Hand-over note: chuck arbor for pillar and radial drills

I visited a dealer who supplies repair and fabrication shops. They need a drill chuck arbor that carries a keyed chuck in a drilling spindle. We would sell 3,000 a year.

**Must fit**
- Spindle: Morse 4 socket to ISO 296, 31.267 mm at the gauge line (the spindle's face), taper 1:19.254. There is no passage for a drawbar. The drift slot is 12.2 mm wide. The standard allows whatever enters it to be 11.9 mm thick (h13), 24.5 mm across and 24 mm long, run-out included. The arbor must end 117.0 to 117.5 mm above the gauge line.
- Chuck: Jacobs 3 bore, 20.599 mm at its mouth, narrowing 0.05325 mm per mm, for a nose 30.96 mm long.

**Duty**
- Drilling only, up to 20 mm in mild steel: 5 kN thrust and 45 N·m together. No slipping, and a factor of three against yield.
- The chuck's seat runs within 0.02 mm of the spindle's axis.
- Fitted and knocked out three times a week for ten years.
- Splashed with coolant, then a month in an unheated store without rust.

**Handling**
- Headroom is short: the chuck's back sits no more than 15 mm below the gauge line.
- Under 0.8 kg, as it is lifted with the chuck on.
- Chucks are fitted on a 20 kN bench press. They come off with the forked wedge pairs already in the shops, 2.5 mm thick together at the thin ends.

We are a tooling maker with grinding, broaching, milling, spark erosion and turning. Our suppliers cover castings, forgings, bar, heat treatment, plating and springs.

The designer's answer:

**What the joints must survive**

The spindle and chuck fix two tapers. What is left to design is how they are joined, how each joint is released, and how both stay true. There are three load cases:
- drilling, with 5 kN and 45 N·m together;
- fitting the chuck, with up to 20 kN from the press;
- release, by a drift at one end and wedges at the other.

**Design decisions**

1. **Friction drives both ends.** The Morse half angle is 1.49° and the Jacobs half angle 1.53°. Their tangents are about 0.026 and 0.027, well below a dry friction coefficient of 0.1, so both joints lock themselves. Slip torque is μFr / (sin α + μ cos α).
   - Shank, mean radius 14.4 mm: about 11.4 N·m per kN of seating force.
   - Nose, mean radius 9.9 mm: about 7.8 N·m per kN.

   Thrust of 5 kN alone would hold 57 N·m at the shank but only 39 N·m at the nose. The chuck must therefore be pressed on before use. At 20 kN the nose holds about 156 N·m.

2. **One solid piece.** A separate nose pressed into a shank would allow a different steel at each end. It would also add a joint between two cones that must agree within 0.02 mm. A solid arbor weighs about 0.67 kg, so the mass limit doesn't call for a bore.

   A through bore could still let a rod push the chuck off. After a 20 kN fit, release takes about 20 × (0.100 − 0.027) / (0.100 + 0.027) = 12 kN. A 10 mm rod carries that at about 150 MPa. In a tang 11.8 mm thick, however, its bore would leave walls of only 0.9 mm. The customer's wedges do the job without it.

3. **A tang for release and as a second line of drive.** When the drill breaks through, thrust falls while torque remains. The shank then needs 45 / 11.4 = 3.9 kN of its own seating force. If it slips, the tang meets the slot's walls and spares the socket.
   - It is 11.8 mm thick, inside the h13 band, with 0.2 mm a side in the slot.
   - Taken as an 11.8 × 21.5 mm rectangle, it sees about 62 MPa in torsion at 45 N·m.
   - The flats are 23 mm long including their run-out, and end in an 8 mm radius. This avoids a sharp notch and suits a 16 mm ball cutter.

4. **A tail that can be struck.** The end is crowned at 8° around a 10 mm flat land, with a 1 mm radius at its rim. The drift bears here. Behind the Morse cone the body steps down at 45° from 26.4 to 24.5 mm. A burr raised by the drift therefore has 0.9 mm a side before it stands proud of the cone's small end.

   During chuck fitting, a flat press plate bears on the land around the 5.3 mm centre hole. That is 20,000 N / 56.5 mm² = 354 MPa, which a tough core of about 600 MPa yield would bear; it is the drift's repeated blows that call for a hard surface.

5. **A short relief between the cones.** This groove has to admit the wedges, let the grinding wheel leave the nose, and keep the chuck high.
   - The Morse cone continues 6.5 mm past the gauge line and ends at a 31.6 mm shoulder.
   - A face sloping at 30° leads into a 3 mm radius and a 19.8 mm root, which runs straight for 1 mm.
   - The nose begins 14.1 mm from the gauge line.
   - Before pressing, the gap to the chuck's back is 4.0 mm at the bore's edge and 7.6 mm at the shoulder's rim, so the wedges enter at the wide side. A 20 kN fit strains the joint by an estimated 0.018 mm in diameter, which draws the chuck up by 0.018 / 0.05325 = 0.3 mm and leaves 3.7 mm.
   - The straight millimetre is there for the wedges. Without it 2.7 mm would be left after pressing, and a diameter error of 0.01 mm on both nose and bore would cut that to 2.3 mm, too little for wedges 2.5 mm thick.

   A 40 mm flange would give the wedges more face. It would need bar of about 42 mm instead of 33 mm, or 1.6 times the steel.

6. **The root sets the strength.** At 19.8 mm diameter:
   - torsion is 16 × 45,000 / (π × 19.8³) = 30 MPa;
   - thrust adds 5,000 / 308 = 16 MPa;
   - together they make about 54 MPa equivalent.

   Against a core yield of about 600 MPa the factor is about 11. Even a notch factor of two leaves more than five.

7. **A hard skin on a tough core.** Pre-hardened 42CrMo4 would carry these stresses, but its softer cones would score and its tail would burr under repeated fitting. A through-hardened bearing steel would resist wear but be brittle under blows. Case-hardening steel 16MnCr5 gives both properties. The case is 0.9 mm deep at 54 to 58 HRC. Grinding takes 0.2 mm a side off the cones and leaves 0.7 mm.

8. **One axis for both cones.** Each end has a 60° centre seat, 5.3 mm across at the mouth. The 3 mm pilot is wider than the standard 2.5 mm so that a cone-shaped wheel can run out beyond the seat. The seats are ground after hardening, and both cones are then ground between them. Grinding each cone in its own chucking would add the two set-up errors together.

**From bar to ground cones**

At 3,000 a year, bar suits better than a forging die, since about three fifths of the blank stays in the piece.

1. Saw 33 mm round bar.
2. Turn the shank end: face, centre, then cut the crown, neck and Morse cone as one profile. Leave 0.2 mm a side on the cone.
3. Grip that cone in soft jaws. Face, centre, and turn the nose, root and shoulder. The shallow root admits a pointed insert.
4. Mill both tang flats from one zero. Turn the arbor under a small cutter to engrave "drilling only" 0.4 mm deep on the 6.5 mm beyond the gauge line, then deburr. Grinding leaves the letters 0.2 mm deep, black on bright steel.
5. Carburise, quench and temper.
6. Black-oxidise and oil.
7. Grind both centre seats.
8. Grind both cones, the Morse cone until a ring gauge shows the arbor's end 117.0 to 117.5 mm above the gauge line. The wheel has 4.0 mm to run out behind the nose. The neck, the shoulder's edge and the 1 mm nose chamfer free the other ends.
9. Check with ring gauges, marking blue and a dial gauge. A diameter error of 0.01 mm moves either seat about 0.19 mm along the axis.

There are no bought parts.

**Fitting it at the machine**

1. Degrease both cones and their sockets.
2. Draw the chuck's jaws back and press the chuck onto the nose with 20 kN.
3. Line the tang up with the drift slot and push the shank home sharply.
4. Read the run-out on a ground bar held in the chuck.

**Check against the customer's list**

| Target | Verdict |
|---|---|
| Morse 4 socket and drift slot | Met: 31.267 mm at the gauge line; tang 11.8 × 24.5 × 23 mm, where the 24.5 mm is right on the limit, so its tolerance runs downward only, to 24.3 mm |
| End 117.0 to 117.5 mm above the gauge line | Met: 117.25 mm as drawn, mid-band, since a cone ground 0.01 mm under size lifts the end 0.19 mm and would carry a 117.5 mm shank past the limit. The 0.5 mm band gives the grinder 0.5 / 19.254 = 0.026 mm of diameter, and a ring gauge shows when the end is inside it |
| Jacobs 3 bore | Met: 20.599 mm at the large end, 30.96 mm long including the 1 mm chamfer |
| No slip at 45 N·m | To be tested; with friction at 0.1, about 156 N·m at the nose after a 20 kN fit, and 57 N·m at the shank from the 5 kN thrust alone |
| Factor of three against yield | Met: about 11 at the root, over five with a notch factor of two; about 5.6 in the tang if the shank slips |
| Run-out within 0.02 mm | To be tested on each lot |
| Ten years of fitting and removal | To be tested |
| A month in store without rust | To be tested; the ground cones are bare and rely on wiped-on oil |
| Chuck's back within 15 mm | Met: 14.1 mm before pressing; an end at 117.0 mm adds 0.25 mm, and 0.01 mm errors on both nose and bore add 0.38 mm, which makes 14.8 mm |
| Under 0.8 kg | Met: 0.67 kg |
| Room for 2.5 mm of wedge | Met for entry: 4.0 mm at the narrowest before pressing and about 3.7 mm after; each 0.01 mm of diameter error can take another 0.19 mm, and one such error on both nose and bore leaves 3.3 mm. To be tested: a trial must show that the wedges spread far enough to free the chuck |

**Accepted trade-offs**
- At equal seating force the nose slips before the shank, so a badly pressed chuck will spin. The nose needs at least 45 / 7.8 = 5.8 kN, hence the 20 kN at fitting.
- Side loads such as milling can shake the joints loose, and a turning chuck can then drop. The spindle has no passage for a drawbar, so the arbor is engraved "drilling only" on the 6.5 mm that shows below it.
- The wedges bear near the inner edge of the sloping face, not flat across it.
- About two fifths of the bar becomes chips.

The model that follows leaves out the engraved letters. The wedge trial still holds up release: your wedges go in, but they may not spread far enough to push the chuck off. If they don't, the root's straight millimetre must be shortened to narrow the gap.

design.py (build123d, millimetres) builds the pieces and their assembly, and ends with product, the parts list, where each made piece names the folder of its shop programs. Its other words: bodies: what moves as one, the first standing still; order: each copy with the way it comes from, and how far; stands: false if it is held, hung or bolted down; mounted: what a wall, door or bench holds; part_of: the larger machine; yearly: how many are made in a year; spec: the ratings, loads, sizes and flows of such a product.

FILE: design.py
"""Drill chuck arbor, Morse 4 with tang to Jacobs 3. The piece's z runs toward the chuck, from the Morse gauge line."""
from math import cos, radians, sin, sqrt, tan

from build123d import *


# Shank: Morse taper 4 with tang, ISO 296 / DIN 228 form B
GAUGE_D = 31.267
MORSE_TAPER = 1 / 19.254  # on the diameter
OVERHANG = 6.5  # cone ahead of the gauge line
SHANK_L = 117.25  # gauge line to the tang's end, midway between 117.0 and 117.5
CONE_L = 94  # gauge line to the cone's small end
TANG_D = 24.5
TANG_T = 11.8
TANG_L = 23  # the standard allows 24 at most
RUNOUT_R = 8
CROWN_ANGLE = 8
CROWN_FLAT_D = 10  # land round the rear centre hole
CROWN_R = 1

# Shoulder, and the relief that the grinding wheel runs out over
SHOULDER_ANGLE = 30
ROOT_D = 19.8  # lies behind the nose's edge
ROOT_R = 3
ROOT_L = 1  # straight, so that the wedges still enter once the chuck is pressed on

# Nose: Jacobs taper 3, ISO 239
NOSE_D = 20.599
JACOBS_TAPER = 0.05325  # on the diameter
NOSE_L = 30.96
CHAMFER = 1

# Centre holes: the seat of DIN 332 A 2.5 x 5.3, ground after hardening
CENTRE_D = 5.3
CENTRE_ANGLE = 60
PILOT_D = 3  # wider than the standard's 2.5, for the cone wheel to run out into
PILOT_DEPTH = 5.5  # to the drill's point
POINT_ANGLE = 118

# Places along the axis
TAIL_Z = -SHANK_L
CROWN_Z = TAIL_Z + (TANG_D - CROWN_FLAT_D) / 2 * tan(radians(CROWN_ANGLE))
SHOULDER_D = GAUGE_D + OVERHANG * MORSE_TAPER
SMALL_D = GAUGE_D - CONE_L * MORSE_TAPER
NECK_Z = -CONE_L - (SMALL_D - TANG_D) / 2  # 45 degree step from cone to neck
BLEND_D = ROOT_D + 2 * ROOT_R * (1 - sin(radians(SHOULDER_ANGLE)))
BLEND_Z = OVERHANG + (SHOULDER_D - BLEND_D) / 2 * tan(radians(SHOULDER_ANGLE))
ROOT_Z = BLEND_Z + ROOT_R * cos(radians(SHOULDER_ANGLE))
RISE = sqrt(ROOT_R**2 - (ROOT_R - (NOSE_D - ROOT_D) / 2) ** 2)  # along the axis, from the straight to the nose's edge
RISE_D = ROOT_D + 2 * (ROOT_R - sqrt(ROOT_R**2 - (RISE / 2) ** 2))  # halfway along that rise
NOSE_Z = ROOT_Z + ROOT_L + RISE
FACE_Z = NOSE_Z + NOSE_L
TIP_D = NOSE_D - (NOSE_L - CHAMFER) * JACOBS_TAPER


def make_arbor():
    with BuildPart() as arbor:
        # Turned body: crown, neck, Morse cone, shoulder, relief, Jacobs cone
        with BuildSketch(Plane.XZ) as section:
            with BuildLine():
                Polyline((0, TAIL_Z), (CROWN_FLAT_D / 2, TAIL_Z), (TANG_D / 2, CROWN_Z), (TANG_D / 2, NECK_Z),
                         (SMALL_D / 2, -CONE_L), (SHOULDER_D / 2, OVERHANG), (BLEND_D / 2, BLEND_Z))
                ThreePointArc((BLEND_D / 2, BLEND_Z), (RISE_D / 2, ROOT_Z - RISE / 2), (ROOT_D / 2, ROOT_Z))
                Line((ROOT_D / 2, ROOT_Z), (ROOT_D / 2, ROOT_Z + ROOT_L))
                ThreePointArc((ROOT_D / 2, ROOT_Z + ROOT_L), (RISE_D / 2, NOSE_Z - RISE / 2), (NOSE_D / 2, NOSE_Z))
                Polyline((NOSE_D / 2, NOSE_Z), (TIP_D / 2, FACE_Z - CHAMFER), (TIP_D / 2 - CHAMFER, FACE_Z),
                         (0, FACE_Z), (0, TAIL_Z))
            make_face()
            fillet(section.vertices().sort_by_distance((TANG_D / 2, CROWN_Z, 0))[0], CROWN_R)
        revolve(axis=Axis.Z)

        # Tang flats, each running out in a radius
        with BuildSketch(Plane.XZ):
            with Locations((TANG_T / 2, TAIL_Z + TANG_L)):
                RectangleRounded(GAUGE_D, 2 * TANG_L, RUNOUT_R, align=(Align.MIN, Align.MAX))
            mirror(about=Plane.YZ)
        extrude(amount=TANG_D, both=True, mode=Mode.SUBTRACT)

        seat = (CENTRE_D - PILOT_D) / 2 / tan(radians(CENTRE_ANGLE / 2))
        point = PILOT_D / 2 / tan(radians(POINT_ANGLE / 2))
        for z, inward in ((TAIL_Z, 1), (FACE_Z, -1)):
            with BuildSketch(Plane.XZ):
                Polygon((0, z), (CENTRE_D / 2, z), (PILOT_D / 2, z + inward * seat),
                        (PILOT_D / 2, z + inward * (PILOT_DEPTH - point)), (0, z + inward * PILOT_DEPTH), align=None)
            revolve(axis=Axis.Z, mode=Mode.SUBTRACT)
    return arbor.part


AXIS_H = SHOULDER_D / 2

if __name__ == "__main__":
    arbor = make_arbor()
    assembly = Compound(children=[
        Location((0, 0, AXIS_H), (90, 0, 0)) * arbor,  # Arbor-1
    ])

product = {
    "name": "Drill chuck arbor, Morse 4 to Jacobs 3",
    "yearly": 3000,
    # Only the cones and centre seats are ground bright; tang, shoulder and ends stay black oxide: one finish
    "pieces": {"Arbor": {"folder": "arbor", "material": "case-hardening steel 16MnCr5", "finish": "ground steel"}},
    "bodies": {"arbor": ["Arbor-1"]},
    "order": [{"put": ["Arbor-1"]}],
    "stands": False,
    "mounted": ["Arbor-1"],  # held on its Morse cone alone, by friction in the spindle's socket
    "part_of": "drilling machine",
    "spec": {
        "size": [SHOULDER_D, FACE_Z - TAIL_Z, SHOULDER_D],
        "grams": 675,
        "mates": [["Arbor-1", "MT4 shank", [0, 0, AXIS_H], [0, -1, 0]],
                  ["Arbor-1", "JT3 arbor", [0, -NOSE_Z, AXIS_H], [0, -1, 0]]],
        # Thrust of a 20 mm drill in steel; its 45 N m of torque also passes from cone to cone
        "loads": [{"on": "Arbor-1", "newtons": 5000, "way": [0, 1, 0], "at": [0, -NOSE_Z - NOSE_L / 2, AXIS_H]}],
    },
}
